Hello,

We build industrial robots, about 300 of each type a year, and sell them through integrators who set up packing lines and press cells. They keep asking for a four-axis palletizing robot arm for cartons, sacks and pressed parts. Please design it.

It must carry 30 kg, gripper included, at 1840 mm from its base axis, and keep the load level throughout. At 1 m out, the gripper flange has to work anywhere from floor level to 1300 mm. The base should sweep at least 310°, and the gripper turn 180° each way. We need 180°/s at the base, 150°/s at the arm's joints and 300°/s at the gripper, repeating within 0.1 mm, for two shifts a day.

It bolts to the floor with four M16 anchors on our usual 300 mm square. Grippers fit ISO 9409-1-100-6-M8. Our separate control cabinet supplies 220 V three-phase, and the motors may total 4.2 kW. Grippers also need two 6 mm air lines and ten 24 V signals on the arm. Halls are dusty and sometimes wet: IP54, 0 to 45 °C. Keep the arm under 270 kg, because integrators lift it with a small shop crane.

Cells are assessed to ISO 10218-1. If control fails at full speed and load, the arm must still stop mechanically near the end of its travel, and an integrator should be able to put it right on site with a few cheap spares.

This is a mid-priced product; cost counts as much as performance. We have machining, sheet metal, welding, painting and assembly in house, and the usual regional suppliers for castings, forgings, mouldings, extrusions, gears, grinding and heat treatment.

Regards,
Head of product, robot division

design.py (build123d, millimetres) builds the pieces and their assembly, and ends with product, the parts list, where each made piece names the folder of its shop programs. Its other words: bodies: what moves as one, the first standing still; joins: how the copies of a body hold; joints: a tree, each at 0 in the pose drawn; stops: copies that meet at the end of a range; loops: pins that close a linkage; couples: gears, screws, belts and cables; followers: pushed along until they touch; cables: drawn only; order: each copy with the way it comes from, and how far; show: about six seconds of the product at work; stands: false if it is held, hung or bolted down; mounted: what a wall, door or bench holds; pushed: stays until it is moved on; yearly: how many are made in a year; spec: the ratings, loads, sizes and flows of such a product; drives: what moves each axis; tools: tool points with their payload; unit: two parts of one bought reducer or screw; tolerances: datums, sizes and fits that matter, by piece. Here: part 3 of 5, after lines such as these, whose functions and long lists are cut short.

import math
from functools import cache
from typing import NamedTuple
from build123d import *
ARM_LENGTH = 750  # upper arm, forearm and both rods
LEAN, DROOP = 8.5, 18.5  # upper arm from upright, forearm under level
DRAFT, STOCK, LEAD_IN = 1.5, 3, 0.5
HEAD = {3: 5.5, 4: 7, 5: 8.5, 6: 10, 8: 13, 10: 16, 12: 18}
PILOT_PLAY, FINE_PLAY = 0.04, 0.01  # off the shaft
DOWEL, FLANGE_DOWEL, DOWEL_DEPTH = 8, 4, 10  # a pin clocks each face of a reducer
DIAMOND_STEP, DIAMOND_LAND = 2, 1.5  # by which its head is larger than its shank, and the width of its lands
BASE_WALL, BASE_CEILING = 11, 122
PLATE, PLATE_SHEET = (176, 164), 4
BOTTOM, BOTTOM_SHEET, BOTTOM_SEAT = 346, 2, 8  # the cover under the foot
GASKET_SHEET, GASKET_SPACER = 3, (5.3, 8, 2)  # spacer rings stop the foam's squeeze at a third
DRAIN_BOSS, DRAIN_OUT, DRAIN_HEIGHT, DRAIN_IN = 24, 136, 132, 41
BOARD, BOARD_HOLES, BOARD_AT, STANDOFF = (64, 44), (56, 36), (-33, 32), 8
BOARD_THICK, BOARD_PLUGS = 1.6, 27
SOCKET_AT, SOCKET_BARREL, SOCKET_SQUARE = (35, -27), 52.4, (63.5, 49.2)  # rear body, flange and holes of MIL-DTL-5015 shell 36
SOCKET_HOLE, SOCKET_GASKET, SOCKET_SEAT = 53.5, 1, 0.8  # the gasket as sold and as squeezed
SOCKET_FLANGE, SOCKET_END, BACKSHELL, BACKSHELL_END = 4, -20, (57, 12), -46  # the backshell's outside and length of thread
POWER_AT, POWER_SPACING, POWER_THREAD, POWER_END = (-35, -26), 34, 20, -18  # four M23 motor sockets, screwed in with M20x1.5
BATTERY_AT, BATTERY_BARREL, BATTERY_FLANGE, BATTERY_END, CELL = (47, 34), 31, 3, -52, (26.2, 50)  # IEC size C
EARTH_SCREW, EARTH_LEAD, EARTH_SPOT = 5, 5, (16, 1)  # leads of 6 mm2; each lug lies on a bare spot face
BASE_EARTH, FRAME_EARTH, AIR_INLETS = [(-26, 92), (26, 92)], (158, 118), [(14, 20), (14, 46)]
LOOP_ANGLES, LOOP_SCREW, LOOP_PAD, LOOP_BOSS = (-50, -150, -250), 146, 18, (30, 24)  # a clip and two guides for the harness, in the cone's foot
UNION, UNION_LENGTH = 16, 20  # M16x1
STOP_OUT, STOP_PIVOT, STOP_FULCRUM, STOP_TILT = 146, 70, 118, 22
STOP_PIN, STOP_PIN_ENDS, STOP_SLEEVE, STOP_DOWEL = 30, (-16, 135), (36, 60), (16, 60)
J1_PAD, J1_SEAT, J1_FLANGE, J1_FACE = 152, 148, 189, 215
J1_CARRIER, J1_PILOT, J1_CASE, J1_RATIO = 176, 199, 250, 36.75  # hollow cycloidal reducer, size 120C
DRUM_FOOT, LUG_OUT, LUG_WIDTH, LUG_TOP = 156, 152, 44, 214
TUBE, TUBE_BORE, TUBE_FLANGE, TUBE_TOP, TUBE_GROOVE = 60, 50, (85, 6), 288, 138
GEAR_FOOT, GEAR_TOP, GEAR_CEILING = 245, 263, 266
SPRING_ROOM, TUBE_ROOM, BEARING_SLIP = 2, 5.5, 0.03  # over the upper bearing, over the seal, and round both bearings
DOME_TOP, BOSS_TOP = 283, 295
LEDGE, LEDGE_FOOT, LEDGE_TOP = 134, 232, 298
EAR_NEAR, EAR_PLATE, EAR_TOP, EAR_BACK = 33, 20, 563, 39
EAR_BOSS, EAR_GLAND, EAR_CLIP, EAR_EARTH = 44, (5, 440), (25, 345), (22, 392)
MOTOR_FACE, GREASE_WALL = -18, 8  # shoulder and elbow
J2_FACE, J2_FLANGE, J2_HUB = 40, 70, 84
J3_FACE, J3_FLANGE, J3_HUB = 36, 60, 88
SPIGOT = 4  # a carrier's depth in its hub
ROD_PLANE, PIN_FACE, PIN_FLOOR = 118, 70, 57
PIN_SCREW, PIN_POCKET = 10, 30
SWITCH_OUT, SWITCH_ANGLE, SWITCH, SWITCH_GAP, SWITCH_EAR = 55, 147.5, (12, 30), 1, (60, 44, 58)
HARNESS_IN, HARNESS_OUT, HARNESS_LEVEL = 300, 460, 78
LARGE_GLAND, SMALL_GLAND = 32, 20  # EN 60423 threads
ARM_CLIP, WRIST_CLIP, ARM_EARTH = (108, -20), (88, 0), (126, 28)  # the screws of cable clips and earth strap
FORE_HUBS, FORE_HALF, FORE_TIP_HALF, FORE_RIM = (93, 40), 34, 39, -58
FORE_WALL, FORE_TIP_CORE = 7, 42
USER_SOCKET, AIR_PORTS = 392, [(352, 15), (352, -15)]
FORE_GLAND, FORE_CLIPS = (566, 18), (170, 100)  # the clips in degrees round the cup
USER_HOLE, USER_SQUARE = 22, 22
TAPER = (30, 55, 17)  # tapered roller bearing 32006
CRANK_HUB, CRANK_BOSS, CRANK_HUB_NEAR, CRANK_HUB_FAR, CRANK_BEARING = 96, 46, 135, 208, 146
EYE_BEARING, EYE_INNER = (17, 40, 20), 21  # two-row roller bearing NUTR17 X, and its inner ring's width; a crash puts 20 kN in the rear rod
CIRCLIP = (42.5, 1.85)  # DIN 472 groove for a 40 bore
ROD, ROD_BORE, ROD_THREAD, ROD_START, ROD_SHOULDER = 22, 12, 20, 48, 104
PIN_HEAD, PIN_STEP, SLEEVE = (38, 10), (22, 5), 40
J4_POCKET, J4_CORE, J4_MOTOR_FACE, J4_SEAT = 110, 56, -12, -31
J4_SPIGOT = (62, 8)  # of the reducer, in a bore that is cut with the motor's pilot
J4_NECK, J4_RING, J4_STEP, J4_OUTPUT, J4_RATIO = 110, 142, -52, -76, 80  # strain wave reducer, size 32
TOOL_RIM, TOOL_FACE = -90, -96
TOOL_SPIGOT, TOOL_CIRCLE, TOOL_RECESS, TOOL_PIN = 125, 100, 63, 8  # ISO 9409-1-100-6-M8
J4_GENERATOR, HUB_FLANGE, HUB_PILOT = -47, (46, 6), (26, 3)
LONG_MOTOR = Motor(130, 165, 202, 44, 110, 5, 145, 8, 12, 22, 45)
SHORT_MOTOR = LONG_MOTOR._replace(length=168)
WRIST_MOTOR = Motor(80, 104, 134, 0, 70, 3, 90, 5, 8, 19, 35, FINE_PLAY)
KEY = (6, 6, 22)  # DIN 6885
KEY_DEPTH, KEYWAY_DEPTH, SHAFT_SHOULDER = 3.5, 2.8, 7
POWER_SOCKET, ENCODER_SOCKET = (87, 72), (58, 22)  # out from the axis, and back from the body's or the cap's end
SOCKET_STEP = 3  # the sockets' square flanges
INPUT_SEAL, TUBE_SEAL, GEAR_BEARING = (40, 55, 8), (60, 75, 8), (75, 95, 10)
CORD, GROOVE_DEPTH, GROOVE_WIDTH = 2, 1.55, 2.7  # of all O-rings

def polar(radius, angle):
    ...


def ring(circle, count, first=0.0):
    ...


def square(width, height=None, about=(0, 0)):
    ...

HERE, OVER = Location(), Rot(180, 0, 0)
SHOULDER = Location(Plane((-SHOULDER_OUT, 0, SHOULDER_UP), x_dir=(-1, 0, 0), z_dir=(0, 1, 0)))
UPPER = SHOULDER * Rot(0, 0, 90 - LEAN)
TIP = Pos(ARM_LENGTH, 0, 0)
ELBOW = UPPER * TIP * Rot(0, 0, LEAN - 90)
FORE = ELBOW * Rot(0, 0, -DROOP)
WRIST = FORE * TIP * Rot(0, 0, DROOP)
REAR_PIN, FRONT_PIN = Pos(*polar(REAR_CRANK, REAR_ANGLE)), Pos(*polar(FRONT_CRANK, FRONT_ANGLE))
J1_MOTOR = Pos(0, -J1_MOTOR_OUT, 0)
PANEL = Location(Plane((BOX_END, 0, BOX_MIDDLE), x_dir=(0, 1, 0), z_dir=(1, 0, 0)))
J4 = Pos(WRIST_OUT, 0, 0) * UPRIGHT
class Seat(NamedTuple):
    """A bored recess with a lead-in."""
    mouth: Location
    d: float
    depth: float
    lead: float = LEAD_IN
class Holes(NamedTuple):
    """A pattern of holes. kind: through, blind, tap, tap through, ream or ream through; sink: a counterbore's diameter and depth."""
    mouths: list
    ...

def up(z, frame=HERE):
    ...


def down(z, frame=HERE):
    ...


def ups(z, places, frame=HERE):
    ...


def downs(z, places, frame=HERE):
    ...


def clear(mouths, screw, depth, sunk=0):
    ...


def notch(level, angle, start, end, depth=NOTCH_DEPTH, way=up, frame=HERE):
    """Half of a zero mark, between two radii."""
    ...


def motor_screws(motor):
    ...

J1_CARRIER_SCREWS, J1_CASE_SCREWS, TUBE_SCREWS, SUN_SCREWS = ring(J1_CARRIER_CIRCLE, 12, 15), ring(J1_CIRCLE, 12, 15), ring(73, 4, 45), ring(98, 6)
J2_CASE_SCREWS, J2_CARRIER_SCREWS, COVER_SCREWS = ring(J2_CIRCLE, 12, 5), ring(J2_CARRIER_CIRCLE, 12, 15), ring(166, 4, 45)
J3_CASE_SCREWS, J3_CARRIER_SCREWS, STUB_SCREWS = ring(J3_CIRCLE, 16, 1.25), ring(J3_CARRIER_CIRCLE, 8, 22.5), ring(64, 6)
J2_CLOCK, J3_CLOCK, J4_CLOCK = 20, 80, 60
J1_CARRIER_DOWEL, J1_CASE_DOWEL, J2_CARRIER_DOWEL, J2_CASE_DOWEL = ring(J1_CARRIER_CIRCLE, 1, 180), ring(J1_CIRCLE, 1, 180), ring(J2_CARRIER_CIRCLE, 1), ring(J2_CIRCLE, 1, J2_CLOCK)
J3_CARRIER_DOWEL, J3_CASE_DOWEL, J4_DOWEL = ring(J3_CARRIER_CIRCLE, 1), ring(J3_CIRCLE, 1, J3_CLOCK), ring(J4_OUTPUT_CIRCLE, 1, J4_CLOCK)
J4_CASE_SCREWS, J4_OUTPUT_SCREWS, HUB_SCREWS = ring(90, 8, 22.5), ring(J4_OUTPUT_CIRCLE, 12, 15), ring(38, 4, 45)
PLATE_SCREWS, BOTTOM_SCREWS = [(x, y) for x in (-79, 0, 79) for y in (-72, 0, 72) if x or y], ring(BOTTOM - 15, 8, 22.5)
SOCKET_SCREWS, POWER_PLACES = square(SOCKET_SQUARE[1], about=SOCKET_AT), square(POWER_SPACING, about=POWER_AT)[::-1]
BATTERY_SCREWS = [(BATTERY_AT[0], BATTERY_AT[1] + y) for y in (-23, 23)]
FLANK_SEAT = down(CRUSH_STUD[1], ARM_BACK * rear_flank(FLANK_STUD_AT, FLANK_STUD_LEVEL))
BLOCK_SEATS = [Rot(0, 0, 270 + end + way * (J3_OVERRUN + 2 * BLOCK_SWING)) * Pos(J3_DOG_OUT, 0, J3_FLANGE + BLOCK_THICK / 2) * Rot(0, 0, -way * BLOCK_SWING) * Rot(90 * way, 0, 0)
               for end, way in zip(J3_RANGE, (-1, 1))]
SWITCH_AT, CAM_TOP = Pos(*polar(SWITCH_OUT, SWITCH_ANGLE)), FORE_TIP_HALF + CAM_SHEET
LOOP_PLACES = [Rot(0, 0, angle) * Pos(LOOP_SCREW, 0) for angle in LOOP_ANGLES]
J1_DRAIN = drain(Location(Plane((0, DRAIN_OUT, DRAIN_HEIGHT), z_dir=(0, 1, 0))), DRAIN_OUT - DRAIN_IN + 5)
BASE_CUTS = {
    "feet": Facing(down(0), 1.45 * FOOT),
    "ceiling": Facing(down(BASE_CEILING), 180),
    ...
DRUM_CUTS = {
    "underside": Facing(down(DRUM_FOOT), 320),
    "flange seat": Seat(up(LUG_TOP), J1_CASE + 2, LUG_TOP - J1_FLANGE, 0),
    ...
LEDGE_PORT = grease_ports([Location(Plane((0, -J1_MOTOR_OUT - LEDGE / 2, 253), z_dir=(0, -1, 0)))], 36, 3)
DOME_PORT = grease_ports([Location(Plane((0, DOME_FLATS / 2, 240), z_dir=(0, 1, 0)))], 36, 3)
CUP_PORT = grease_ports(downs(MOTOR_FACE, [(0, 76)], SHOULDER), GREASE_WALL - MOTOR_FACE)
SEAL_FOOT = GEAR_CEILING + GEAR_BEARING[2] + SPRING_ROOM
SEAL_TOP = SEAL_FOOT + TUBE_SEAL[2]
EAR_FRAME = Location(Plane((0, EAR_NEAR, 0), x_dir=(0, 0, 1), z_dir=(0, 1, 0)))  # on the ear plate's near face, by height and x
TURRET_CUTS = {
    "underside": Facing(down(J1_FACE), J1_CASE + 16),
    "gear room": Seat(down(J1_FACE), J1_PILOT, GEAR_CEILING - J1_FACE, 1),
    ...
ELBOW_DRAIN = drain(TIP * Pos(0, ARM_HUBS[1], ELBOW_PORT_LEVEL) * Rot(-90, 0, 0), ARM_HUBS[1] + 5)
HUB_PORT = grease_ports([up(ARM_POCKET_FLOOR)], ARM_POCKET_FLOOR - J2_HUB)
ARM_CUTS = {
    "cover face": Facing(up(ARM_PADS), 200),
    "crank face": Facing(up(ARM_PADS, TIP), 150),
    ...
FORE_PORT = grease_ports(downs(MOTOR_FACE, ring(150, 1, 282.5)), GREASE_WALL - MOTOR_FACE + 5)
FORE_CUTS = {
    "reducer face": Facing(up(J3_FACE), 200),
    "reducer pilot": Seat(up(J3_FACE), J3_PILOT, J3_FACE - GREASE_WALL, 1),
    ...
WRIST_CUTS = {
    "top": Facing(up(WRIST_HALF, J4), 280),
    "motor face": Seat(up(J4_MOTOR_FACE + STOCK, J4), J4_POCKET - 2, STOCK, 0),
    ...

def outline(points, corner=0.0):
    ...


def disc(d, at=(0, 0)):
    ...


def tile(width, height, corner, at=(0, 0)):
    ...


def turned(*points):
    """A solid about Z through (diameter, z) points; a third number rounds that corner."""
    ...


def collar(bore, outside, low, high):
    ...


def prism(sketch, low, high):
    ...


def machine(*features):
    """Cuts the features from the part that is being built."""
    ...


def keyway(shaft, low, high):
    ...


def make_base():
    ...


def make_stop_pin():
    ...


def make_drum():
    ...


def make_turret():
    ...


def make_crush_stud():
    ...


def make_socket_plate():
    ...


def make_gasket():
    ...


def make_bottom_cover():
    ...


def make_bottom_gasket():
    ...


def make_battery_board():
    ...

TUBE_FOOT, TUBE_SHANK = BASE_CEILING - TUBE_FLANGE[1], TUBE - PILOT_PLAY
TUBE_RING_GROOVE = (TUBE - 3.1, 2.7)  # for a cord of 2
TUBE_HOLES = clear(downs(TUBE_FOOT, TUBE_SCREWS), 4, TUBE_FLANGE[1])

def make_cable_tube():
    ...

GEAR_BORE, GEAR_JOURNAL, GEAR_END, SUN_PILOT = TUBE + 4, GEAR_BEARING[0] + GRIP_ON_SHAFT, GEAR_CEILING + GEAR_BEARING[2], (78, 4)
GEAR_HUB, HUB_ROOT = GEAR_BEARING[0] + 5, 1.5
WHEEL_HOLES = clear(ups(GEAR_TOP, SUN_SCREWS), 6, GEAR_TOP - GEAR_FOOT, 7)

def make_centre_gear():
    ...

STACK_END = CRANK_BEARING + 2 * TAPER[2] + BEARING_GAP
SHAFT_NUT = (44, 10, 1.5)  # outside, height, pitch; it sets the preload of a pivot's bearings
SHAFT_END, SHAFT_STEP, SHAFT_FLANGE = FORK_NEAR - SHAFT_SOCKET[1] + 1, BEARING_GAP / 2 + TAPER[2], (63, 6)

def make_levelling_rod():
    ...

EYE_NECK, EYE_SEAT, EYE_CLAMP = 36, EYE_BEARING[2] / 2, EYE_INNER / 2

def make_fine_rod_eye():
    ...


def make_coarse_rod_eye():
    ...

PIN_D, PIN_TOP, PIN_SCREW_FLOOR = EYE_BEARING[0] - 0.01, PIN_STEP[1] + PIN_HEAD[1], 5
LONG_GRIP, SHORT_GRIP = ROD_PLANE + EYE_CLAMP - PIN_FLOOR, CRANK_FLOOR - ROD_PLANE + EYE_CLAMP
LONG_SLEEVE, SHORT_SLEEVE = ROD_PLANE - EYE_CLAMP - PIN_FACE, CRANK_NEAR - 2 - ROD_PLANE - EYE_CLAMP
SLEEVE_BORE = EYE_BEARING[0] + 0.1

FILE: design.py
def pin_outside(grip):
    return [(PIN_D - 2, 1 - grip), (PIN_D, 2 - grip), (PIN_D, 0), (PIN_STEP[0], 0), (PIN_STEP[0], PIN_STEP[1]), (PIN_HEAD[0], PIN_STEP[1]),
            (PIN_HEAD[0], PIN_TOP - 1.5), (PIN_HEAD[0] - 3, PIN_TOP)]


def pin(grip):
    with BuildPart() as part:
        add(turned((0, 1 - grip), *pin_outside(grip), (0, PIN_TOP)))
        machine(clear([up(PIN_TOP)], PIN_SCREW, PIN_TOP + grip, PIN_TOP - PIN_SCREW_FLOOR))
    return part.part


def make_long_pin():
    return pin(LONG_GRIP)


def make_short_pin():
    return pin(SHORT_GRIP)


def sleeve_outside(length):
    return [(PIN_STEP[0], 0), (PIN_STEP[0], PIN_STEP[1]), (SLEEVE - 8, PIN_STEP[1]), (SLEEVE, PIN_STEP[1] + 4), (SLEEVE, length)]


def sleeve(length):
    with BuildPart() as part:
        add(turned((0, 0), *sleeve_outside(length), (0, length)))
        machine(Seat(down(0), SLEEVE_BORE, length + 1))
    return part.part


def make_long_sleeve():
    return sleeve(LONG_SLEEVE)


def make_short_sleeve():
    return sleeve(SHORT_SLEEVE)


# ---------------------------------------------------------------- fourth axis
HUB_TOP, HUB_FOOT, HUB_BODY = J4_MOTOR_FACE - SHAFT_SHOULDER, J4_GENERATOR - HUB_PILOT[1], 28
HUB_HOLES = clear(ups(J4_GENERATOR + HUB_FLANGE[1], HUB_SCREWS), 4, HUB_FLANGE[1])
HUB_SPIGOT = HUB_PILOT[0] + 4 - FINE_PLAY


def make_j4_input_hub():
    with BuildPart() as hub:
        add(turned((0, HUB_TOP), (HUB_BODY, HUB_TOP), (HUB_BODY, J4_GENERATOR + HUB_FLANGE[1]), (HUB_FLANGE[0], J4_GENERATOR + HUB_FLANGE[1]), (HUB_FLANGE[0], J4_GENERATOR),
                   (HUB_SPIGOT, J4_GENERATOR), (HUB_SPIGOT, HUB_FOOT + LEAD_IN), (HUB_SPIGOT - 2 * LEAD_IN, HUB_FOOT), (0, HUB_FOOT)))
        machine(Seat(up(HUB_TOP), WRIST_MOTOR.shaft, HUB_TOP - HUB_FOOT + 1), HUB_HOLES)
        add(keyway(WRIST_MOTOR.shaft, HUB_FOOT, HUB_TOP), mode=Mode.SUBTRACT)
    return hub.part


TOOL_PILOT = (90, 3)  # into the reducer's output
TOOL_CUTS = {
    "threads": Holes(downs(TOOL_FACE, ring(TOOL_CIRCLE, 6, 30)), 8, 13, "tap"),
    "pin hole": Holes(downs(TOOL_FACE, ring(TOOL_CIRCLE, 1)), TOOL_PIN, 10, "ream"),
    "screws": clear(downs(TOOL_FACE, J4_OUTPUT_SCREWS), 5, J4_OUTPUT - TOOL_FACE, 8),
    "dowel": Holes(downs(TOOL_FACE, J4_DOWEL), FLANGE_DOWEL, J4_OUTPUT - TOOL_FACE, "ream through"),
}
TOOL_NOTCH = notch(TOOL_RIM, -90, TOOL_SPIGOT / 2 + 3, J4_RING / 2 + 6, way=down)
TOOL_FRONT = [(TOOL_SPIGOT - 2, TOOL_FACE), (TOOL_SPIGOT - 0.03, TOOL_FACE + 1), (TOOL_SPIGOT - 0.03, TOOL_RIM), (J4_RING - 2, TOOL_RIM), (J4_RING, TOOL_RIM + 1)]
TOOL_BACK = [(TOOL_PILOT[0] - 1, J4_OUTPUT + TOOL_PILOT[1]), (TOOL_PILOT[0] - PILOT_PLAY, J4_OUTPUT + TOOL_PILOT[1] - LEAD_IN), (TOOL_PILOT[0] - PILOT_PLAY, J4_OUTPUT),
             (J4_RING - 1, J4_OUTPUT), (J4_RING, J4_OUTPUT - LEAD_IN)]
TOOL_SEAT = Seat(down(TOOL_FACE), TOOL_RECESS, 8, 1)


def make_tool_flange():
    with BuildPart() as flange:
        add(turned((0, TOOL_FACE), *TOOL_FRONT, *TOOL_BACK[::-1], (0, J4_OUTPUT + TOOL_PILOT[1])))
        machine(TOOL_SEAT, TOOL_NOTCH, *TOOL_CUTS.values())
    return flange.part


# ---------------------------------------------------------------- bought: servo motors, flange face at z = 0, sockets toward +X
def motor_section(motor, side, relief):
    with BuildSketch() as shape:
        Rectangle(side, side)
        Circle(motor.corner / 2, mode=Mode.INTERSECT)
        if relief:
            with PolarLocations(motor.circle / 2 + relief * 0.45, 4, 45, rotate=False):
                RectangleRounded(2 * relief, 2 * relief, relief * 0.6, mode=Mode.SUBTRACT)
    return shape.sketch


def motor_sockets(motor):
    """Where the power plug and the encoder plug seat."""
    if motor.cap:
        places = (POWER_SOCKET[0], motor.length - POWER_SOCKET[1]), (ENCODER_SOCKET[0], motor.length + motor.cap - ENCODER_SOCKET[1])
    else:
        places = (motor.frame / 2 + 1, motor.length - 70), (motor.frame / 2 + 1, motor.length - 16)
    return [Pos(x, 0, z) * Rot(0, 90, 0) for x, z in places]


def plug_threads(motor):
    return [Holes([mouth], 16, 7, "tap through", fine=1) for mouth in motor_sockets(motor)]


def motor_room(motor):
    """The frame's bore, and the levels of stator, brake and encoder in it."""
    end = motor.length - (14 if motor.cap else 30)
    return motor.frame * 0.84 // 1 - 8 * (not motor.cap), (18, end - 38), (end - 30, end), (end + 16, end + 42) if motor.cap else (end + 6, end + 24)


def make_motor_frame(motor):
    bore, stator, brake, encoder = motor_room(motor)
    power, signal = motor_sockets(motor)
    with BuildPart() as frame:
        extrude(motor_section(motor, motor.frame, 0), motor.flange)
        extrude(Pos(0, 0, motor.flange) * motor_section(motor, motor.frame - 3, motor.frame * 0.125), motor.length - motor.flange)
        add(turned((0, -motor.spigot), (motor.pilot - 1, -motor.spigot), (motor.pilot - motor.play, LEAD_IN - motor.spigot), (motor.pilot - motor.play, 0), (0, 0)))
        if motor.cap:
            with BuildSketch(Plane.XY.offset(motor.length)):
                Circle(39)
                with PolarLocations(40, 24):
                    Rectangle(8, 4)
            extrude(amount=motor.cap)
            add([signal * prism(tile(motor.cap, 32, 2), -20, -SOCKET_STEP), signal * prism(tile(26, 26, 3), -SOCKET_STEP, 0)])
            add([power * prism(tile(42, 42, 4), -26, -SOCKET_STEP), power * prism(tile(35, 35, 3), -SOCKET_STEP, 0)])
        else:
            add([mouth * prism(tile(24, 26, 3), -6, 0) for mouth in (power, signal)])
            add(Pos(motor.frame / 2, 0, motor.length - 45) * Rot(0, 90, 0) * prism(tile(20, 24, 3), -3, 9))  # the brake's terminal box
        add(collar(0, bore, stator[0] - 4, brake[1]), mode=Mode.SUBTRACT)
        add(collar(0, 46, *encoder), mode=Mode.SUBTRACT)
        add(collar(0, motor.shaft + 3.1, -motor.spigot, encoder[0]), mode=Mode.SUBTRACT)
        machine(clear(ups(motor.flange, motor_screws(motor)), motor.screw, motor.flange), *plug_threads(motor))
    return frame.part


def make_stator(motor):
    bore, levels = motor_room(motor)[:2]
    return collar(bore * 0.62 // 1 + 1.5, bore, *levels)


def make_brake(motor):
    bore, _, levels, _ = motor_room(motor)
    return collar(motor.shaft + 3.4, bore - 8, *levels)


def make_encoder(motor):
    return collar(9.2, 44, motor_room(motor)[3][0], motor_room(motor)[3][1] - 2)


def key_place(motor):
    return Pos(motor.shaft / 2 - KEY_DEPTH, 0, -(motor.reach + SHAFT_SHOULDER) / 2) * Rot(0, 90, 0)


def motor_ring(place, motor):
    return up(-motor.spigot - GROOVE_DEPTH / 2, place)


def make_key():
    return prism(tile(KEY[2], KEY[0], KEY[0] / 2 - 0.1), 0, KEY[1])


def shaft_thread(motor):
    return Holes([down(-motor.reach)], 6, 18, "tap")


def make_rotor(motor):
    bore, (low, high), _, encoder = motor_room(motor)
    shaft, journal, core = motor.shaft - 0.01, motor.shaft + 3, bore * 0.62 // 1
    with BuildPart() as rotor:
        add(turned((0, -motor.reach), (shaft - 1, -motor.reach), (shaft, LEAD_IN - motor.reach), (shaft, -SHAFT_SHOULDER), (journal, -SHAFT_SHOULDER), (journal, low - 3.9), (journal + 8, low - 3.9),
                   (journal + 8, low), (core, low), (core, high), (journal, high), (journal, encoder[0] - 0.1), (9, encoder[0] - 0.1), (9, encoder[1] - 4), (0, encoder[1] - 4)))
        add(key_place(motor) * make_key(), mode=Mode.SUBTRACT)
        machine(shaft_thread(motor))
    return rotor.part

def make_plug(d, height):
    """An angled plug; its cable leaves along +X."""
    with BuildPart() as plug:
        add(turned((0, -6), (16, -6), (16, 0), (d, 0), (d, height, 3), (0, height)))
        add(Pos(0, 0, height / 2) * Rot(0, 90, 0) * collar(0, height - 3, 0, d / 2 + 5))
    return plug.part


# ---------------------------------------------------------------- bought: reducers, teeth, main bearings and output seals not drawn
J1_CARRIER_THREADS = Holes(downs(J1_SEAT, J1_CARRIER_SCREWS), 12, 24, "tap")
SUN_THREADS = Holes(ups(GEAR_FOOT, SUN_SCREWS), 6, 12, "tap through")
J2_CARRIER_THREADS = Holes(ups(J2_HUB + SPIGOT, J2_CARRIER_SCREWS), 12, 24, "tap")
J3_CARRIER_THREADS = Holes(ups(J3_HUB + SPIGOT, J3_CARRIER_SCREWS), 12, 23, "tap")
J4_CASE_THREADS = Holes(ups(J4_SEAT, J4_CASE_SCREWS), 5, 14, "tap")
J4_OUTPUT_THREADS = Holes(downs(J4_OUTPUT, J4_OUTPUT_SCREWS), 5, 11, "tap")
GENERATOR_THREADS = Holes(ups(J4_GENERATOR, HUB_SCREWS), 4, 9, "tap")
J1_SUN, J1_SPUR = 94, 43  # the sun gear, and the crankshafts' gears, between which its bearing passes
J1_CARRIER_RING, J2_CARRIER_RING, J3_CARRIER_RING, TOOL_RING = 108, 94, 86, 96  # bores of the face O-rings


def face_groove(bore, level, way):
    middle = bore + CORD
    return collar(middle - GROOVE_WIDTH, middle + GROOVE_WIDTH, *sorted((level, level + way * GROOVE_DEPTH)))


def pilot_groove(d, level):
    return collar(d - 2 * GROOVE_DEPTH, d + 1, level - GROOVE_WIDTH / 2, level + GROOVE_WIDTH / 2)


def dowel_room(mouths, shank=DOWEL):
    return Holes(mouths, shank + DIAMOND_STEP + 0.05, DOWEL_DEPTH, "blind")


def cycloid_stack(d, low, high, play):
    """The room of the discs and the main bearings, by which carrier and case hold each other."""
    return collar(0, d + 10 + 2 * play, low - play, high + play)


def make_j1_carrier():
    with BuildPart() as carrier:
        d = J1_CARRIER - PILOT_PLAY
        add(turned((0, J1_SEAT), (d - 1, J1_SEAT), (d, J1_SEAT + LEAD_IN), (d, J1_FACE), (0, J1_FACE)))
        add(cycloid_stack(J1_CARRIER, 172, 200, 0))
        add([Pos(*at) * turned((0, J1_FACE), (24, J1_FACE), (24, J1_FACE + 3), (J1_SPUR, J1_FACE + 3), (J1_SPUR, J1_FACE + 13), (0, J1_FACE + 13))
             for at in ring(J1_SUN + J1_SPUR + 2, 3, 30)])
        machine(Seat(up(J1_FACE), GEAR_BEARING[1] + BEARING_SLIP, GEAR_BEARING[2]), Seat(up(J1_FACE - GEAR_BEARING[2]), GEAR_BEARING[1] - 6, 2, 0), Seat(down(J1_SEAT), 71, J1_FACE - J1_SEAT),
                Seat(down(J1_SEAT), 2 * DRAIN_IN + 12, 3, 0), J1_CARRIER_THREADS, dowel_room(downs(J1_SEAT, J1_CARRIER_DOWEL)))
        add(face_groove(J1_CARRIER_RING, J1_SEAT, 1), mode=Mode.SUBTRACT)
    return carrier.part


def make_j1_case():
    with BuildPart() as case:
        pilot, body, top = J1_PILOT - PILOT_PLAY, J1_PILOT - 0.2, J1_FACE + 10
        add(turned((J1_CARRIER + 0.1, DRUM_FOOT + 2), (body - 2, DRUM_FOOT + 2), (body, DRUM_FOOT + 3), (body, J1_FLANGE), (J1_CASE, J1_FLANGE), (J1_CASE, J1_FACE - LEAD_IN), (J1_CASE - 1, J1_FACE),
                   (pilot, J1_FACE), (pilot, top - LEAD_IN), (pilot - 1, top), (J1_PILOT - 11, top), (J1_PILOT - 11, J1_FACE), (J1_CARRIER + 0.1, J1_FACE)))
        add([cycloid_stack(J1_CARRIER, 172, 200, 0.05), pilot_groove(J1_PILOT, J1_FACE + 5)], mode=Mode.SUBTRACT)
        machine(clear(downs(J1_FLANGE, J1_CASE_SCREWS), 10, J1_FACE - J1_FLANGE), Holes(downs(J1_FLANGE, J1_CASE_DOWEL), DOWEL + 0.05, J1_FACE - J1_FLANGE))
    return case.part


def make_j1_sun():
    foot, pilot = J1_FACE - GEAR_BEARING[2], SUN_PILOT[0] - PILOT_PLAY
    with BuildPart() as sun:
        add(turned((GEAR_BORE, foot), (GEAR_JOURNAL - 1, foot), (GEAR_JOURNAL, foot + LEAD_IN), (GEAR_JOURNAL, J1_FACE), (GEAR_HUB, J1_FACE), (GEAR_HUB, J1_FACE + 2), (J1_SUN, J1_FACE + 2), (J1_SUN, GEAR_FOOT - 12),
                   (112, GEAR_FOOT - 12), (112, GEAR_FOOT), (pilot, GEAR_FOOT), (pilot, GEAR_FOOT + 3), (pilot - 1, GEAR_FOOT + 3.5), (GEAR_BORE, GEAR_FOOT + 3.5)))
        machine(SUN_THREADS)
    return sun.part


def arm_reducer_case(face, flange, hub, carrier, pilot, outside, screws, clock):
    pilot -= PILOT_PLAY
    with BuildPart() as case:
        add(turned((carrier + 0.1, face - 16), (pilot - 1, face - 16), (pilot, face - 15.5), (pilot, face), (outside, face), (outside, flange - 1), (outside - 2, flange),
                   (pilot - 7, flange), (pilot - 7, hub - 4), (carrier + 0.1, hub - 4)))
        add([cycloid_stack(carrier - 4, face, flange - 4, 0.05), pilot_groove(pilot + PILOT_PLAY, face - 8)], mode=Mode.SUBTRACT)
        machine(screws, dowel_room(downs(face, clock)))
    return case.part


def arm_reducer_carrier(face, flange, hub, carrier, tapped, seal, clock):
    d, top = carrier - PILOT_PLAY, hub + SPIGOT
    with BuildPart() as part:
        add(turned((0, face - 14), (d, face - 14), (d, top - LEAD_IN), (d - 1, top), (0, top)))
        add(cycloid_stack(carrier - 4, face, flange - 4, 0))
        add([Pos(*at) * collar(0, carrier / 2 - 30, face - 24, face - 14) for at in ring(carrier / 2 + 12, 3)])
        add([collar(0, INPUT_SEAL[0] + 1, 0, 40), collar(0, 25, 40, top), face_groove(seal, top, -1)], mode=Mode.SUBTRACT)
        machine(tapped, dowel_room(ups(top, clock)))
    return part.part


J2_CASE_HOLES = clear(ups(J2_FLANGE, J2_CASE_SCREWS), 12, J2_FLANGE - J2_FACE, 13)
J3_CASE_HOLES = clear(ups(J3_FLANGE, J3_CASE_SCREWS), 8, J3_FLANGE - J3_FACE, 9)
INPUT_FLOOR = 63  # under the input gear's screw


def make_input_gear():
    """Sold with the reducer, bored and slotted for the motor's shaft."""
    foot, end, track = MOTOR_FACE + SHAFT_SHOULDER, MOTOR_FACE + LONG_MOTOR.reach + 0.5, INPUT_SEAL[0] - 0.02
    with BuildPart() as gear:
        add(turned((0, foot), (track, foot), (track, end + 8), (track - 2, end + 10), (24, end + 10), (24, INPUT_FLOOR + 8), (0, INPUT_FLOOR + 8)))
        machine(Seat(down(foot), LONG_MOTOR.shaft, end - foot), clear([up(INPUT_FLOOR + 8)], 6, 50, 8))
        add(keyway(LONG_MOTOR.shaft, foot, end), mode=Mode.SUBTRACT)
    return gear.part


def make_circular_spline():
    with BuildPart() as spline:
        pilot, top = J4_SPIGOT[0] - FINE_PLAY, J4_SEAT + J4_SPIGOT[1]
        add(turned((52, top), (pilot - 2, top), (pilot, top - 1), (pilot, J4_SEAT), (J4_NECK - 1, J4_SEAT), (J4_NECK, J4_SEAT - LEAD_IN), (J4_NECK, J4_STEP + 0.1), (94, J4_STEP + 0.1),
                   (94, J4_STEP - 5), (100, J4_STEP - 5), (100, J4_STEP - 14), (80, J4_STEP - 14), (80, J4_SEAT - 4), (52, J4_SEAT - 4)))
        machine(J4_CASE_THREADS)
    return spline.part


def make_flexspline():
    """The flexspline with the outer ring of the crossed roller bearing."""
    with BuildPart() as output:
        add(turned((94.1, J4_STEP), (J4_RING - 2, J4_STEP), (J4_RING, J4_STEP - 1), (J4_RING, J4_OUTPUT + LEAD_IN), (J4_RING - 1, J4_OUTPUT), (TOOL_PILOT[0], J4_OUTPUT),
                   (TOOL_PILOT[0], J4_OUTPUT + 4), (78, J4_OUTPUT + 4), (78, J4_SEAT - 12), (79.6, J4_SEAT - 12), (79.6, J4_STEP - 14.05), (100.1, J4_STEP - 14.05), (100.1, J4_STEP - 4.95), (94.1, J4_STEP - 4.95)))
        add(face_groove(TOOL_RING, J4_OUTPUT, 1), mode=Mode.SUBTRACT)
        machine(J4_OUTPUT_THREADS, dowel_room(downs(J4_OUTPUT, J4_DOWEL), FLANGE_DOWEL))
    return output.part


def make_wave_generator():
    with BuildPart() as generator:
        add(collar(0, 77.9, J4_GENERATOR - 15, J4_GENERATOR))
        machine(Seat(up(J4_GENERATOR), HUB_SPIGOT + FINE_PLAY, 16), GENERATOR_THREADS)
    return generator.part


# ---------------------------------------------------------------- bought: standard parts
@cache
def cap_screw(d, length):
    with BuildPart() as screw:
        add(turned((0, -length), (d - 1.2, -length), (d, 0.6 - length), (d, 0), (HEAD[d], 0), (HEAD[d], 0.9 * d), (HEAD[d] - 0.18 * d, d), (0, d)))
        add(prism(outline(ring(0.92 * d, 6)), 0.45 * d, d), mode=Mode.SUBTRACT)
    return screw.part


@cache
def button_screw(d, length):
    head, high = {3: 5.7, 4: 7.6, 5: 9.5, 6: 10.5}[d], 0.55 * d
    with BuildPart() as screw:
        add(turned((0, -length), (d, -length), (d, 0), (head, 0), (head, 0.15 * high), (0.85 * head, 0.5 * high, 0.3 * d), (0.42 * head + 0.3, high), (0, high)))
        add(prism(outline(ring(0.7 * d, 6)), 0.2 * high, high), mode=Mode.SUBTRACT)
    return screw.part


def nut(d, flats, height):
    corners = flats / math.cos(math.radians(30))
    with BuildPart() as part:
        extrude(outline(ring(corners, 6)), height)
        add(turned((d, 0), (flats, 0), (corners + 0.2, 0.07 * flats), (corners + 0.2, height - 0.07 * flats), (flats, height), (d, height)), mode=Mode.INTERSECT)
    return part.part


def make_shaft_nut():
    outside, height, _ = SHAFT_NUT
    with BuildPart() as part:
        add(turned((TAPER[0], 0), (outside - 6, 0), (outside, 1.5), (outside, height - 1), (outside - 2, height), (TAPER[0], height)))
        with PolarLocations(outside / 2, 4):
            Box(4, 5, 2 * height, mode=Mode.SUBTRACT)
    return part.part


def make_wave_spring():
    """It stands 0.3 higher than its room."""
    outside, sheet, wave = GEAR_BEARING[1] - 1, 0.5, 52
    low, high = -0.15, SPRING_ROOM + 0.15 - sheet
    crests = [(wave * k / 2, high if k % 2 else low) for k in range(-2, 3)]
    with BuildPart() as spring:
        with BuildSketch(Plane.XZ):
            with BuildLine():
                for lift in (0, sheet):
                    Spline(*[(x, z + lift) for x, z in crests], tangents=[(1, 0)] * len(crests))
                for x, z in (crests[0], crests[-1]):
                    Line((x, z), (x, z + sheet))
            make_face()
        extrude(amount=outside, both=True)
        add(collar(outside - 5, outside, -1, SPRING_ROOM + 1), mode=Mode.INTERSECT)
    return spring.part


def dowel(d, length):
    return turned((0, 0), (0.8 * d, 0), (d, 0.1 * d), (d, length - 0.1 * d), (0.8 * d, length), (0, length))


def diamond_pin(shank):
    """The head stands on z = 0 and bears on two lands across Y only, so that the distance from the pilot, along X, may stray by 0.1 or more."""
    d, land, length = shank + DIAMOND_STEP, DIAMOND_LAND / 2, DOWEL_DEPTH - 1
    diamond = outline([(0.42 * d, 0), (land, d / 2), (-land, d / 2), (-0.42 * d, 0), (-land, -d / 2), (land, -d / 2)])
    with BuildPart() as pin:
        add(turned((0, -length), (shank - 1, -length), (shank, 0.5 - length), (shank, 0), (d, 0), (d, length - 2), (d - 1.5, length), (0, length)))
        add(prism(disc(2 * d) - diamond, 0, length), mode=Mode.SUBTRACT)
    return pin.part


LUG_SHEET, LUG_MOUTH = 1, (15, 0, 4.5)


def make_earth_lug():
    with BuildPart() as lug:
        add(collar(EARTH_SCREW + 0.3, 2 * EARTH_SCREW, 0, LUG_SHEET))
        add(prism(outline(square(3, 5, (5.5, 0))), 0, LUG_SHEET))
        add(prism(outline(square(1, 4, (6.5, 0))), 0, 2 * LUG_SHEET))
        add(Pos(LUG_MOUTH) * Rot(0, -90, 0) * collar(EARTH_LEAD, EARTH_LEAD + 1.6, 0, 9))
    return lug.part


def races(bore, outside, width):
    middle = bore + 0.32 * (outside - bore)
    return collar(bore, middle, 0, width), collar(middle + 0.1, outside, 0, width)


def roller_races():
    """About their middle. The rollers, which also guide the outer ring along the axis, are a ridge on the inner ring."""
    bore, outside, _ = EYE_BEARING
    inner = collar(bore, 27, -EYE_CLAMP, EYE_CLAMP) + collar(bore, 32, -7, 7)
    return inner, collar(27.1, outside, -EYE_SEAT, EYE_SEAT) - collar(0, 32.1, -7.05, 7.05)


def grooved_races(bore, outside, width):
    """The row of balls, which carries the spring's thrust, is a ridge on the inner ring that runs in the groove of the outer."""
    (inner, outer), crest = races(bore, outside, width), bore + 0.7 * (outside - bore)
    return inner + collar(bore, crest, 0.3 * width, 0.7 * width), outer - collar(0, crest + 0.1, 0.3 * width - 0.05, 0.7 * width + 0.05)


def taper_races():
    """The cone with its rollers, whose large end is at z = 0, and the cup."""
    (bore, outside, width), small, large, cup_face = TAPER, 42, 48, 4
    mouth = large - (large - small) * cup_face / width
    return turned((bore, 0), (large, 0), (small, width), (bore, width)), turned((mouth + 0.06, cup_face), (outside, cup_face), (outside, width), (small + 0.06, width))


def lip_seal(bore, outside, width):
    return turned((outside, 0), (outside, width), (outside - 3, width), (outside - 3, 2), (bore + 5, 2), (bore + 4, width - 1), (bore - 0.4, width - 2), (bore + 1, 0))


def o_ring(bore):
    with BuildPart() as part:
        Torus((bore + CORD) / 2, CORD / 2)
    return part.part


def make_circlip():
    with BuildPart() as clip:
        with BuildSketch():
            Circle(CIRCLIP[0] / 2)
            with Locations((0.7, 0)):
                Circle(18, mode=Mode.SUBTRACT)
            with Locations((19, 0)):
                Rectangle(10, 8, mode=Mode.SUBTRACT)
        extrude(amount=CIRCLIP[1] - 0.1)
    return clip.part


def make_screw_plug():
    with BuildPart() as plug:
        add(turned((0, -8), (10, -8), (10, 0), (14, 0), (14, 3), (0, 3)))
        add(prism(outline(ring(5.8, 6)), -2, 3), mode=Mode.SUBTRACT)
    return plug.part


def make_taper_plug():
    with BuildPart() as plug:
        add(collar(0, 10, -8, 0))
        add(prism(outline(ring(5.8, 6)), -4, 0), mode=Mode.SUBTRACT)
    return plug.part


def make_tube_grommet(cables):
    """Split rubber with a lip behind the wall; it closes round the cables, which are (x, y, diameter)."""
    wall, hole = BOSS_TOP + 0.75 - SEAL_TOP - TUBE_ROOM, TUBE_BORE
    with BuildPart() as part:
        add(turned((0, -wall - 2), (hole, -wall - 2), (hole + 3, -wall), (hole + 0.6, -wall), (hole + 0.6, 0), (hole + 6, 0), (hole + 6, 3), (0, 3)))
        add([Pos(x, y) * collar(0, d, -wall - 2, 3) for x, y, d in cables], mode=Mode.SUBTRACT)
    return part.part


def gland_height(thread):
    return 12 + thread / 2


def gland(thread, bundle):
    """As it is closed on its bundle."""
    flats, top = thread + 4, gland_height(thread)
    with BuildPart() as part:
        add([nut(bundle, flats, 5), Pos(0, 0, 9) * nut(bundle, flats, top - 15)])
        add(turned((bundle + 2, -9), (thread, -9), (thread, top - 6), (bundle + 4, top, 1), (bundle, top), (bundle, 0), (bundle + 2, 0)))
    return part.part


def make_air_union():
    with BuildPart() as part:
        add(nut(6, UNION + 3, 3.5))
        add(turned((6, 6), (12, 6), (12, 0), (UNION, 0), (UNION, 3 - UNION_LENGTH), (12, 3 - UNION_LENGTH), (12, -UNION_LENGTH), (4, -UNION_LENGTH), (4, 0), (6, 0)))
    return part.part


USER_THREADS, USER_END = Holes(ups(0, square(USER_SQUARE)), 3, 4, "tap through"), -12


def make_user_socket():
    """It is mounted from behind the wall."""
    with BuildPart() as socket:
        add(prism(tile(USER_SQUARE + 7, USER_SQUARE + 7, 3), -USER_THREADS.depth, 0))
        add(turned((0, USER_END), (16, USER_END), (16, -1), (USER_HOLE - 1, -1), (USER_HOLE - 1, FORE_WALL + 3), (USER_HOLE - 5, FORE_WALL + 3), (USER_HOLE - 5, 2), (0, 2)))
        machine(USER_THREADS)
    return socket.part


def cable_clip(bore, reach):
    """A rubber-lined P-clip; the cables run along X, reach beside its screw."""
    with BuildPart() as clip:
        add(turned((0, 0), (14, 0), (14, 3), (0, 3)))
        add(prism(outline(square(12, reach, (0, reach / 2))), 1.5, 3))
        add(Pos(0, reach, bore / 2 + 4) * Rot(0, 90, 0) * collar(bore, bore + 5, -6, 6))
        machine(clear([up(3)], 6, 3))
    return clip.part


def make_socket_gasket():
    with BuildPart() as gasket:
        extrude(tile(SOCKET_SQUARE[0], SOCKET_SQUARE[0], 5), SOCKET_GASKET)
        machine(Seat(up(SOCKET_GASKET), SOCKET_HOLE, 2, 0), Holes(ups(SOCKET_GASKET, square(SOCKET_SQUARE[1])), 4.2, SOCKET_GASKET))
    return gasket.part


def make_signal_socket():
    with BuildPart() as socket:
        add(prism(tile(SOCKET_SQUARE[0], SOCKET_SQUARE[0], 5), SOCKET_SEAT, SOCKET_FLANGE))
        add(turned((0, SOCKET_END), (SOCKET_BARREL, SOCKET_END), (SOCKET_BARREL, SOCKET_FLANGE), (57, SOCKET_FLANGE), (57, 22), (50, 22), (50, 8), (0, 8)))
        add(prism(tile(3, 4, 0.5, (0, 24)), 8, 20))  # the key
        machine(clear(ups(SOCKET_FLANGE, square(SOCKET_SQUARE[1])), 4, SOCKET_FLANGE))
    return socket.part


BACKSHELL_THREAD = Holes([up(SOCKET_END + BACKSHELL[1])], SOCKET_BARREL, BACKSHELL[1], "tap through", fine=25.4 / 16)  # 2 1/16-16 UN


def make_backshell():
    """It is larger than the plate's hole, and is screwed on from behind."""
    top, neck = SOCKET_END + BACKSHELL[1], BACKSHELL_END + 10
    return turned((SOCKET_BARREL, top), (BACKSHELL[0], top), (BACKSHELL[0], SOCKET_END - 6), (40, neck), (40, BACKSHELL_END), (34, BACKSHELL_END), (34, neck),
                  (SOCKET_BARREL - 4, SOCKET_END - 5), (SOCKET_BARREL - 4, SOCKET_END), (SOCKET_BARREL, SOCKET_END))


def make_power_socket():
    with BuildPart() as socket:
        add(nut(POWER_THREAD, 24, 5))
        add(turned((0, POWER_END), (17, POWER_END), (17, -8), (POWER_THREAD, -8), (POWER_THREAD, 0), (23, 0), (23, 24), (20, 24), (20, 10), (0, 10)))
        add(prism(tile(2, 3, 0.5, (0, 9.5)), 10, 22))  # the key
    return socket.part


CELL_FOOT, BATTERY_NECK = BATTERY_FLANGE - CELL[1], 6
BATTERY_THREAD = Holes([up(BATTERY_FLANGE + BATTERY_NECK)], 28, BATTERY_NECK, "tap through", fine=1)


def make_battery_holder():
    neck, top = BATTERY_BARREL + 3, BATTERY_FLANGE + BATTERY_NECK
    with BuildPart() as holder:
        extrude(tile(neck + 2, 56, 12), BATTERY_FLANGE)
        add(turned((0, BATTERY_END), (BATTERY_BARREL, BATTERY_END), (BATTERY_BARREL, 0), (neck, 0), (neck, top), (0, top)))
        add([collar(0, CELL[0] + 0.6, CELL_FOOT, top), collar(0, BATTERY_THREAD.d, BATTERY_FLANGE, top)], mode=Mode.SUBTRACT)
        machine(clear(ups(BATTERY_FLANGE, [(0, y - BATTERY_AT[1]) for _, y in BATTERY_SCREWS]), 4, BATTERY_FLANGE))
    return holder.part


def make_battery_cap():
    d, rim = BATTERY_THREAD.d, BATTERY_BARREL + 3
    with BuildPart() as cap:
        add(turned((0, -BATTERY_NECK), (8, -BATTERY_NECK), (8, 1 - BATTERY_NECK), (d, 1 - BATTERY_NECK), (d, 0), (rim, 0), (rim, 5, 1), (0, 5)))
        add(prism(tile(20, 2.5, 1), 3, 5), mode=Mode.SUBTRACT)
    return cap.part


def make_standoff():
    with BuildPart() as post:
        extrude(outline(ring(6.35, 6)), STANDOFF)
        add(collar(0, 3, -PLATE_SHEET, 0))
        add(collar(0, 3, STANDOFF - 6, STANDOFF), mode=Mode.SUBTRACT)
    return post.part


# ---------------------------------------------------------------- where the groups stand
MOTOR_1, MOTOR_2 = up(LEDGE_TOP, J1_MOTOR), down(MOTOR_FACE, SHOULDER) * Rot(0, 0, -90)
MOTOR_3, MOTOR_4 = down(MOTOR_FACE, FORE) * Rot(0, 0, 180), up(J4_MOTOR_FACE, WRIST * J4)
MOTORS = [(MOTOR_1, LONG_MOTOR), (MOTOR_2, LONG_MOTOR), (MOTOR_3, SHORT_MOTOR), (MOTOR_4, WRIST_MOTOR)]
PLUG_SIZES = [((32, 22), (22, 20))] * 3 + [((22, 14), (22, 14))]  # power, encoder
PLUG_TURNS = [(90, 90), (-90, -90), (40, 38), (-90, -90)]
PLUGS = [[place * mouth * Rot(0, 0, turn) for mouth, turn in zip(motor_sockets(motor), turns)] for (place, motor), turns in zip(MOTORS, PLUG_TURNS)]
INPUT_GEARS = [SHOULDER * Rot(0, 0, 90), FORE * Rot(0, 0, 180)]
PLATE_PLACE, BOTTOM_PLACE = up(GASKET_SPACER[2], PANEL), down(BOTTOM_SEAT - GASKET_SPACER[2])
BOARD_PLACE = down(-STANDOFF, PLATE_PLACE * Pos(*BOARD_AT))
BATTERY_PLACE, STOP_PLACE = up(PLATE_SHEET, PLATE_PLACE * Pos(*BATTERY_AT)), Pos(STOP_OUT, 0, STOP_PIVOT) * Rot(-STOP_TILT, 0, 0)
EARTH_LUGS = [seat * Rot(0, 0, turn) for seat, turn in zip(  # plate, two in the base, the cabinet's on the foot, two on the turret, upper arm
    (down(0, PLATE_PLACE * Pos(*POWER_AT)), *BASE_CUTS["earth screws"].floors, *BASE_CUTS["frame earth"].floors, *TURRET_CUTS["near earth"].floors,
     up(-EARTH_SPOT[1], TURRET_CUTS["far earth"].mouth), UPPER * ARM_CUTS["earth screw"].floors[0]), (0, 180, 180, 0, 180, -90, 180))]
SOCKET_PLACE, POWER_SOCKETS = up(PLATE_SHEET, PLATE_PLACE * Pos(*SOCKET_AT)), ups(PLATE_SHEET, POWER_PLACES, PLATE_PLACE)
CRUSH_SEATS = [SHOULDER * FLANK_SEAT, *[UPPER * m for m in ARM_CUTS["crush studs"].mouths], *[FORE * m for m in BLOCK_SEATS]]
UNIONS = ups(PLATE_SHEET, AIR_INLETS, PLATE_PLACE) + downs(-FORE_HALF, AIR_PORTS, FORE)
USER_PLACE, SWITCH_PLACE = down(FORE_WALL - FORE_HALF, FORE * Pos(USER_SOCKET, 0)), up(CAM_TOP + SWITCH_GAP, WRIST * SWITCH_AT)
ARM_END, TOOL = UPPER * TIP, WRIST * J4
RODS = [up(ROD_PLANE, SHOULDER * REAR_PIN) * Rot(0, 0, 90 - LEAN), up(ROD_PLANE, ELBOW * FRONT_PIN) * Rot(0, 0, -DROOP)]
EYES = [rod * end for rod in RODS for end in (HERE, TIP * Rot(0, 0, 180))]  # ear, crank's rear, crank's front, horn
LONG_EYES, SHORT_EYES = (EYES[0], EYES[3]), (EYES[1], EYES[2])
LONG_PINS, SHORT_PINS = [up(EYE_CLAMP, eye) for eye in LONG_EYES], [down(-EYE_CLAMP, eye) for eye in SHORT_EYES]
PIN_ENDS = [down(-LONG_GRIP, p) for p in LONG_PINS] + [down(-SHORT_GRIP, p) for p in SHORT_PINS]
TAPERS = [up(CRANK_BEARING, ELBOW), down(STACK_END, ELBOW), up(-SHAFT_STEP, WRIST), down(SHAFT_STEP, WRIST)]
PLUGGED_PORTS = [*LEDGE_PORT[0].floors, *DOME_PORT[0].floors, *CUP_PORT[0].floors, UPPER * HUB_PORT[0].floors[0], FORE * FORE_PORT[0].floors[0]]
DRAINS = [J1_DRAIN[0].mouths[0], UPPER * ELBOW_DRAIN[0].mouths[0]]
DOWEL_MOUTHS = [place * cuts[name].mouths[0] * Rot(0, 0, turn) for place, cuts, name, turn in (
    (HERE, BASE_CUTS, "carrier dowel", 0), (HERE, TURRET_CUTS, "J2 case dowel", J2_CLOCK), (UPPER, ARM_CUTS, "J2 carrier dowel", 0), (UPPER, ARM_CUTS, "J3 carrier dowel", 0),
    (FORE, FORE_CUTS, "case dowel", J3_CLOCK))]


# ---------------------------------------------------------------- the harness' trunk and what holds it
class Bundle(NamedTuple):
    d: float
    middle: tuple


# each line's place in the trunk, and its diameter, in the order in which they branch off
LINES = {"earth": (2.5, 13, EARTH_LEAD), "J1 power": (-3.5, -11, 9), "J1 encoder": (-10, -6.5, 6), "J2 power": (-7.5, 7, 12), "J2 encoder": (-13, -1, 6), "J3 power": (-1.5, -2, 9), "J3 encoder": (3.5, -8, 6),
         "user": (10, -6, 7), "air 1": (1.5, 5.5, 6), "air 2": (13.5, 0, 6), "J4 power": (6.5, 0.5, 7), "J4 encoder": (11, 6, 6), "switch": (6, 8, 4)}
BASE_BUNDLE, ARM_BUNDLE, FORE_BUNDLE, WRIST_BUNDLE = Bundle(33, (0, 0)), Bundle(23, (5, 0)), Bundle(21, (6.5, 0)), Bundle(14, (8, 3.5))
TUBE_GROMMET = up(BOSS_TOP + 0.75)
GLANDS = [TURRET_CUTS["gland"].mouths[0], UPPER * ARM_CUTS["harness in"].mouths[0], UPPER * ARM_CUTS["harness out"].mouths[0], FORE * FORE_CUTS["gland"].mouths[0]]
CLIPS = [down(0, EAR_FRAME * Pos(*EAR_CLIP[::-1])), UPPER * ARM_CUTS["clip screw"].floors[0], *[FORE * m for m in FORE_CUTS["clip screws"].mouths], WRIST * WRIST_CUTS["clip screw"].floors[0],
         *[up(LOOP_PAD - 3, place) * Rot(0, 0, 90) for place in LOOP_PLACES]]
CLIP_SIZES = [(BASE_BUNDLE.d, EAR_CLIP[0]), *[(ARM_BUNDLE.d, -ARM_CLIP[1])] * 2, (FORE_BUNDLE.d, 19), (WRIST_BUNDLE.d, 16), (BASE_BUNDLE.d, 30), *[(42, 35)] * 2]  # bore, reach


def station(body, place, at, way=None):
    """A point that a cable passes, and its heading there."""
    spot = (place * Pos(*at)).position
    return body, spot, ((place * Pos(Vector(at) + way)).position - spot).normalized() if way else None


def smoothed(stations):
    """Where no heading is given, the cable runs on smoothly."""
    spots = [spot for _, spot, _ in stations]
    return [(body, spot, ((spots[k + 1] - spot).normalized() + (spot - spots[k - 1]).normalized()).normalized() if way is None else way) for k, (body, spot, way) in enumerate(stations)]


def straight(body, place, start, end):
    return [station(body, place, (0, 0, z), (0, 0, end - start)) for z in (start, end)]


def clipped(body, k, way=1):
    bore, reach = CLIP_SIZES[k]
    return station(body, CLIPS[k], (0, reach, bore / 2 + 4), (way, 0, 0))


# A clip grips the trunk where it enters the cone. From there it lies in a turn, free to twist in two wide guides, and rises through the tube to the
# turret's grommet and clip: 1 m takes the first axis' twist. Each bow over a joint runs between two glands or clips. The elbow's is 580 long,
# 60 more than the folded elbow needs; it bends no tighter than R75, and stays 20 or more from the rear rod and its pin. The wrist's is 330 long
BASE_RUN = [station("base", HERE, (184, -65, 60), (-1, 0, -0.25)), station("base", HERE, (128, -66, 43), (-1, -0.1, -0.25)), *[clipped("base", k, -1) for k in (5, 6, 7)],
            *[station("base", HERE, *s) for s in (((92, 58, 28), (0.1, -1, 0)), ((48, 0, 28), (-1, 0, 0.1)), ((0, 0, 82), (0, 0, 1)), ((0, 0, TUBE_FOOT), (0, 0, 1)))],
            *straight("turret", TUBE_GROMMET, -8, 3), clipped("turret", 0)]
ARM_RUN = [station("turret", HERE, (EAR_GLAND[0], -6, EAR_GLAND[1] - 40), (0, 0, 1)), *straight("turret", GLANDS[0], -EAR_PLATE, gland_height(LARGE_GLAND)),
           station("turret", HERE, (-66, 200, 378)), station("upper arm", UPPER, (-35, 5, 215), (1, -0.3, -0.4)), clipped("upper arm", 1),
           station("upper arm", UPPER, (HARNESS_IN - 48, 0, 200), (1, 0, 0)), *straight("upper arm", GLANDS[1], gland_height(LARGE_GLAND), -9),
           station("upper arm", UPPER, (HARNESS_IN + 45, -12, 84), (1, -0.25, 0)), station("upper arm", UPPER, (HARNESS_OUT - 45, -4, 94), (1, 0.7, 0.1)),
           *straight("upper arm", GLANDS[2], -26, gland_height(LARGE_GLAND)),
           *[station("upper arm", UPPER, (HARNESS_OUT + x, y, level), way) for x, y, level, way in ((0, 220, 25, (0.25, 0.9, -0.4)), (70, 293, -15, (1, 0.2, -0.25)),
                                                                                                    (176, 259, -19, (0.75, -0.65, 0.15)), (246, 170, 5, (0.6, -0.8, 0.2)))],
           clipped("forearm", 2, -1)]

FORE_RUN = [station("forearm", FORE, (*polar(108, 135), 19)), clipped("forearm", 3, -1), station("forearm", FORE, (90, 102, 8)), station("forearm", FORE, (185, 88, 0), (1, -0.3, 0)),
            station("forearm", FORE, (280, 53, 0), (1, -0.1, 0))]
WRIST_RUN = [station("forearm", FORE, (400, 42, -4), (1, -0.06, 0)), station("forearm", FORE, (FORE_GLAND[0] - 34, 32, -10), (1, -0.25, 0)),
             *straight("forearm", GLANDS[3], -12, gland_height(SMALL_GLAND)), station("forearm", FORE, (FORE_GLAND[0] + 34, 15, 126), (0.8, -0.05, 0.6)),
             station("forearm", FORE, (ARM_LENGTH - 60, 13, 136), (1, 0.05, -0.35)), station("wrist", WRIST, (30, 17, 96), (1, -0.05, -0.45)), clipped("wrist", 4)]
RUNS = {BASE_BUNDLE: BASE_RUN, ARM_BUNDLE: ARM_RUN, FORE_BUNDLE: FORE_RUN, WRIST_BUNDLE: WRIST_RUN}


def trunk():
    """A frame at each station, carried on without twist, in which every line keeps its place."""
    frames, side, before = [], Vector(0, 0, 1), BASE_RUN[0][2]
    for bundle, (body, spot, way) in zip([b for b, run in RUNS.items() for _ in run], smoothed([s for run in RUNS.values() for s in run])):
        if before.cross(way).length > 0.0001:
            side = side.rotate(Axis((0, 0, 0), before.cross(way)), before.get_angle(way))
        frames.append((bundle, body, Location(Plane(spot, x_dir=side, z_dir=way)) * Pos(-Vector(bundle.middle))))
        before = way
    return frames


TRUNK = trunk()

if __name__ == "__main__":
    frame_130, stator_130, rotor_130 = make_motor_frame(LONG_MOTOR), make_stator(LONG_MOTOR), make_rotor(LONG_MOTOR)
    brake_130, encoder_130, input_gear, key = make_brake(LONG_MOTOR), make_encoder(LONG_MOTOR), make_input_gear(), make_key()
    rod, fine_eye, coarse_eye, circlip = make_levelling_rod(), make_fine_rod_eye(), make_coarse_rod_eye(), make_circlip()
    rod_nut, earth_lug, union, taper_plug = nut(ROD_THREAD, 30, 18), make_earth_lug(), make_air_union(), make_taper_plug()
    large_gland, arm_clip, loop_guide = gland(LARGE_GLAND, ARM_BUNDLE.d), cable_clip(*CLIP_SIZES[1]), cable_clip(*CLIP_SIZES[6])
    long_pin, short_pin, long_sleeve, short_sleeve, pin_nut = make_long_pin(), make_short_pin(), make_long_sleeve(), make_short_sleeve(), nut(PIN_SCREW, 16, 8.4)
    screw_plug, power_socket, standoff, crush_stud, shaft_nut = make_screw_plug(), make_power_socket(), make_standoff(), make_crush_stud(), make_shaft_nut()
    power_plug, encoder_plug, small_plug = make_plug(*PLUG_SIZES[0][0]), make_plug(*PLUG_SIZES[0][1]), make_plug(*PLUG_SIZES[3][0])
    (cone, cup), (eye_inner, eye_outer), (gear_inner, gear_outer) = taper_races(), roller_races(), grooved_races(*GEAR_BEARING)
    gear_races = [up(J1_FACE - GEAR_BEARING[2]), up(GEAR_CEILING)]
    assembly = Compound(children=[
        Location() * make_base(),  # Base-1
        Location() * make_cable_tube(),  # Cable tube-1
        up(TUBE_GROOVE) * o_ring(TUBE_RING_GROOVE[0] + 0.1),  # Tube O-ring-1
        *[m * cap_screw(4, 14) for m in TUBE_HOLES.floors],  # Tube screw
        up(TUBE_FOOT) * turned((45, 30), (TUBE_BORE, 30), (TUBE_BORE, 0), (58, 0), (58, -2), (45, -2, 1.5)),  # Tube bush-1
        PANEL * make_gasket(),  # Gasket-1
        PLATE_PLACE * make_socket_plate(),  # Socket plate-1
        down(BOTTOM_SEAT) * make_bottom_gasket(),  # Bottom gasket-1
        BOTTOM_PLACE * make_bottom_cover(),  # Bottom cover-1
        *[m * collar(*GASKET_SPACER[:2], 0, GASKET_SPACER[2]) for m in BASE_CUTS["plate screws"].mouths + BASE_CUTS["cover screws"].mouths],  # Gasket spacer
        *[m * button_screw(5, 10) for m in ups(BOTTOM_SHEET, BOTTOM_SCREWS, BOTTOM_PLACE)],  # Bottom screw
        *[PLATE_PLACE * m * button_screw(5, 12) for m in ups(PLATE_SHEET, PLATE_SCREWS)],  # Plate screw
        SOCKET_PLACE * make_socket_gasket(),  # Socket gasket-1
        *[p * power_socket for p in POWER_SOCKETS],  # Power socket
        SOCKET_PLACE * make_signal_socket(),  # Signal socket-1
        SOCKET_PLACE * make_backshell(),  # Backshell-1
        *[m * button_screw(4, 8) for m in ups(PLATE_SHEET + SOCKET_FLANGE, SOCKET_SCREWS, PLATE_PLACE) + ups(PLATE_SHEET + BATTERY_FLANGE, BATTERY_SCREWS, PLATE_PLACE)],  # Socket screw
        *[m * standoff for m in downs(0, square(*BOARD_HOLES, BOARD_AT), PLATE_PLACE)],  # Standoff
        BOARD_PLACE * make_battery_board(),  # Battery board-1
        *[m * button_screw(3, 6) for m in ups(BOARD_THICK, square(*BOARD_HOLES), BOARD_PLACE)],  # Board screw
        BATTERY_PLACE * make_battery_holder(),  # Battery holder-1
        up(CELL_FOOT, BATTERY_PLACE) * collar(0, CELL[0], 0, CELL[1]),  # Encoder battery-1
        BATTERY_PLACE * BATTERY_THREAD.mouths[0] * make_battery_cap(),  # Battery cap-1
        *[p * union for p in UNIONS],  # Air union
        *[p * earth_lug for p in EARTH_LUGS],  # Earth lug
        *[up(LUG_SHEET, p) * cap_screw(EARTH_SCREW, 8) for p in EARTH_LUGS],  # Earth screw
        STOP_PLACE * make_stop_pin(),  # Stop pin-1
        STOP_PLACE * collar(STOP_PIN - 0.4, STOP_SLEEVE[0], STOP_PIN_ENDS[1] - STOP_SLEEVE[1], STOP_PIN_ENDS[1]),  # Stop pin buffer-1
        up(-STOP_DOWEL[1] - 2, BASE_CUTS["stop pivot"].mouths[0]) * dowel(*STOP_DOWEL),  # Stop pivot dowel-1
        *[up(-1, p) * taper_plug for p in DRAINS],  # Drain plug
        *[m * diamond_pin(DOWEL) for m in DOWEL_MOUTHS],  # Reducer dowel
        up(-DOWEL_DEPTH, TURRET_CUTS["J1 case dowel"].mouths[0]) * dowel(DOWEL, 50),  # J1 case dowel-1

        Location() * make_j1_carrier(),  # J1 reducer carrier-1
        Location() * make_j1_case(),  # J1 reducer case-1
        Location() * make_j1_sun(),  # J1 reducer sun gear-1
        up(J1_SEAT + GROOVE_DEPTH / 2) * o_ring(J1_CARRIER_RING),  # J1 carrier O-ring-1
        up(J1_FACE + 5) * o_ring(J1_PILOT - 2 * GROOVE_DEPTH - 0.4),  # J1 case O-ring-1
        *[m * cap_screw(12, 45) for m in downs(BASE_CEILING, J1_CARRIER_SCREWS)],  # J1 carrier screw
        Location() * make_drum(),  # Drum-1
        *[m * cap_screw(10, 60) for m in DRUM_CUTS["case screws"].floors],  # J1 case screw
        Location() * make_centre_gear(),  # Centre gear-1
        *[m * cap_screw(6, 20) for m in WHEEL_HOLES.floors],  # Centre gear screw, thread lock
        *[p * gear_inner for p in gear_races],  # Gear bearing inner ring
        *[p * gear_outer for p in gear_races],  # Gear bearing outer ring
        up(SEAL_FOOT - SPRING_ROOM) * make_wave_spring(),  # Wave spring-1
        down(SEAL_TOP) * lip_seal(*TUBE_SEAL),  # Tube seal-1
        Location() * make_turret(),  # Turret-1
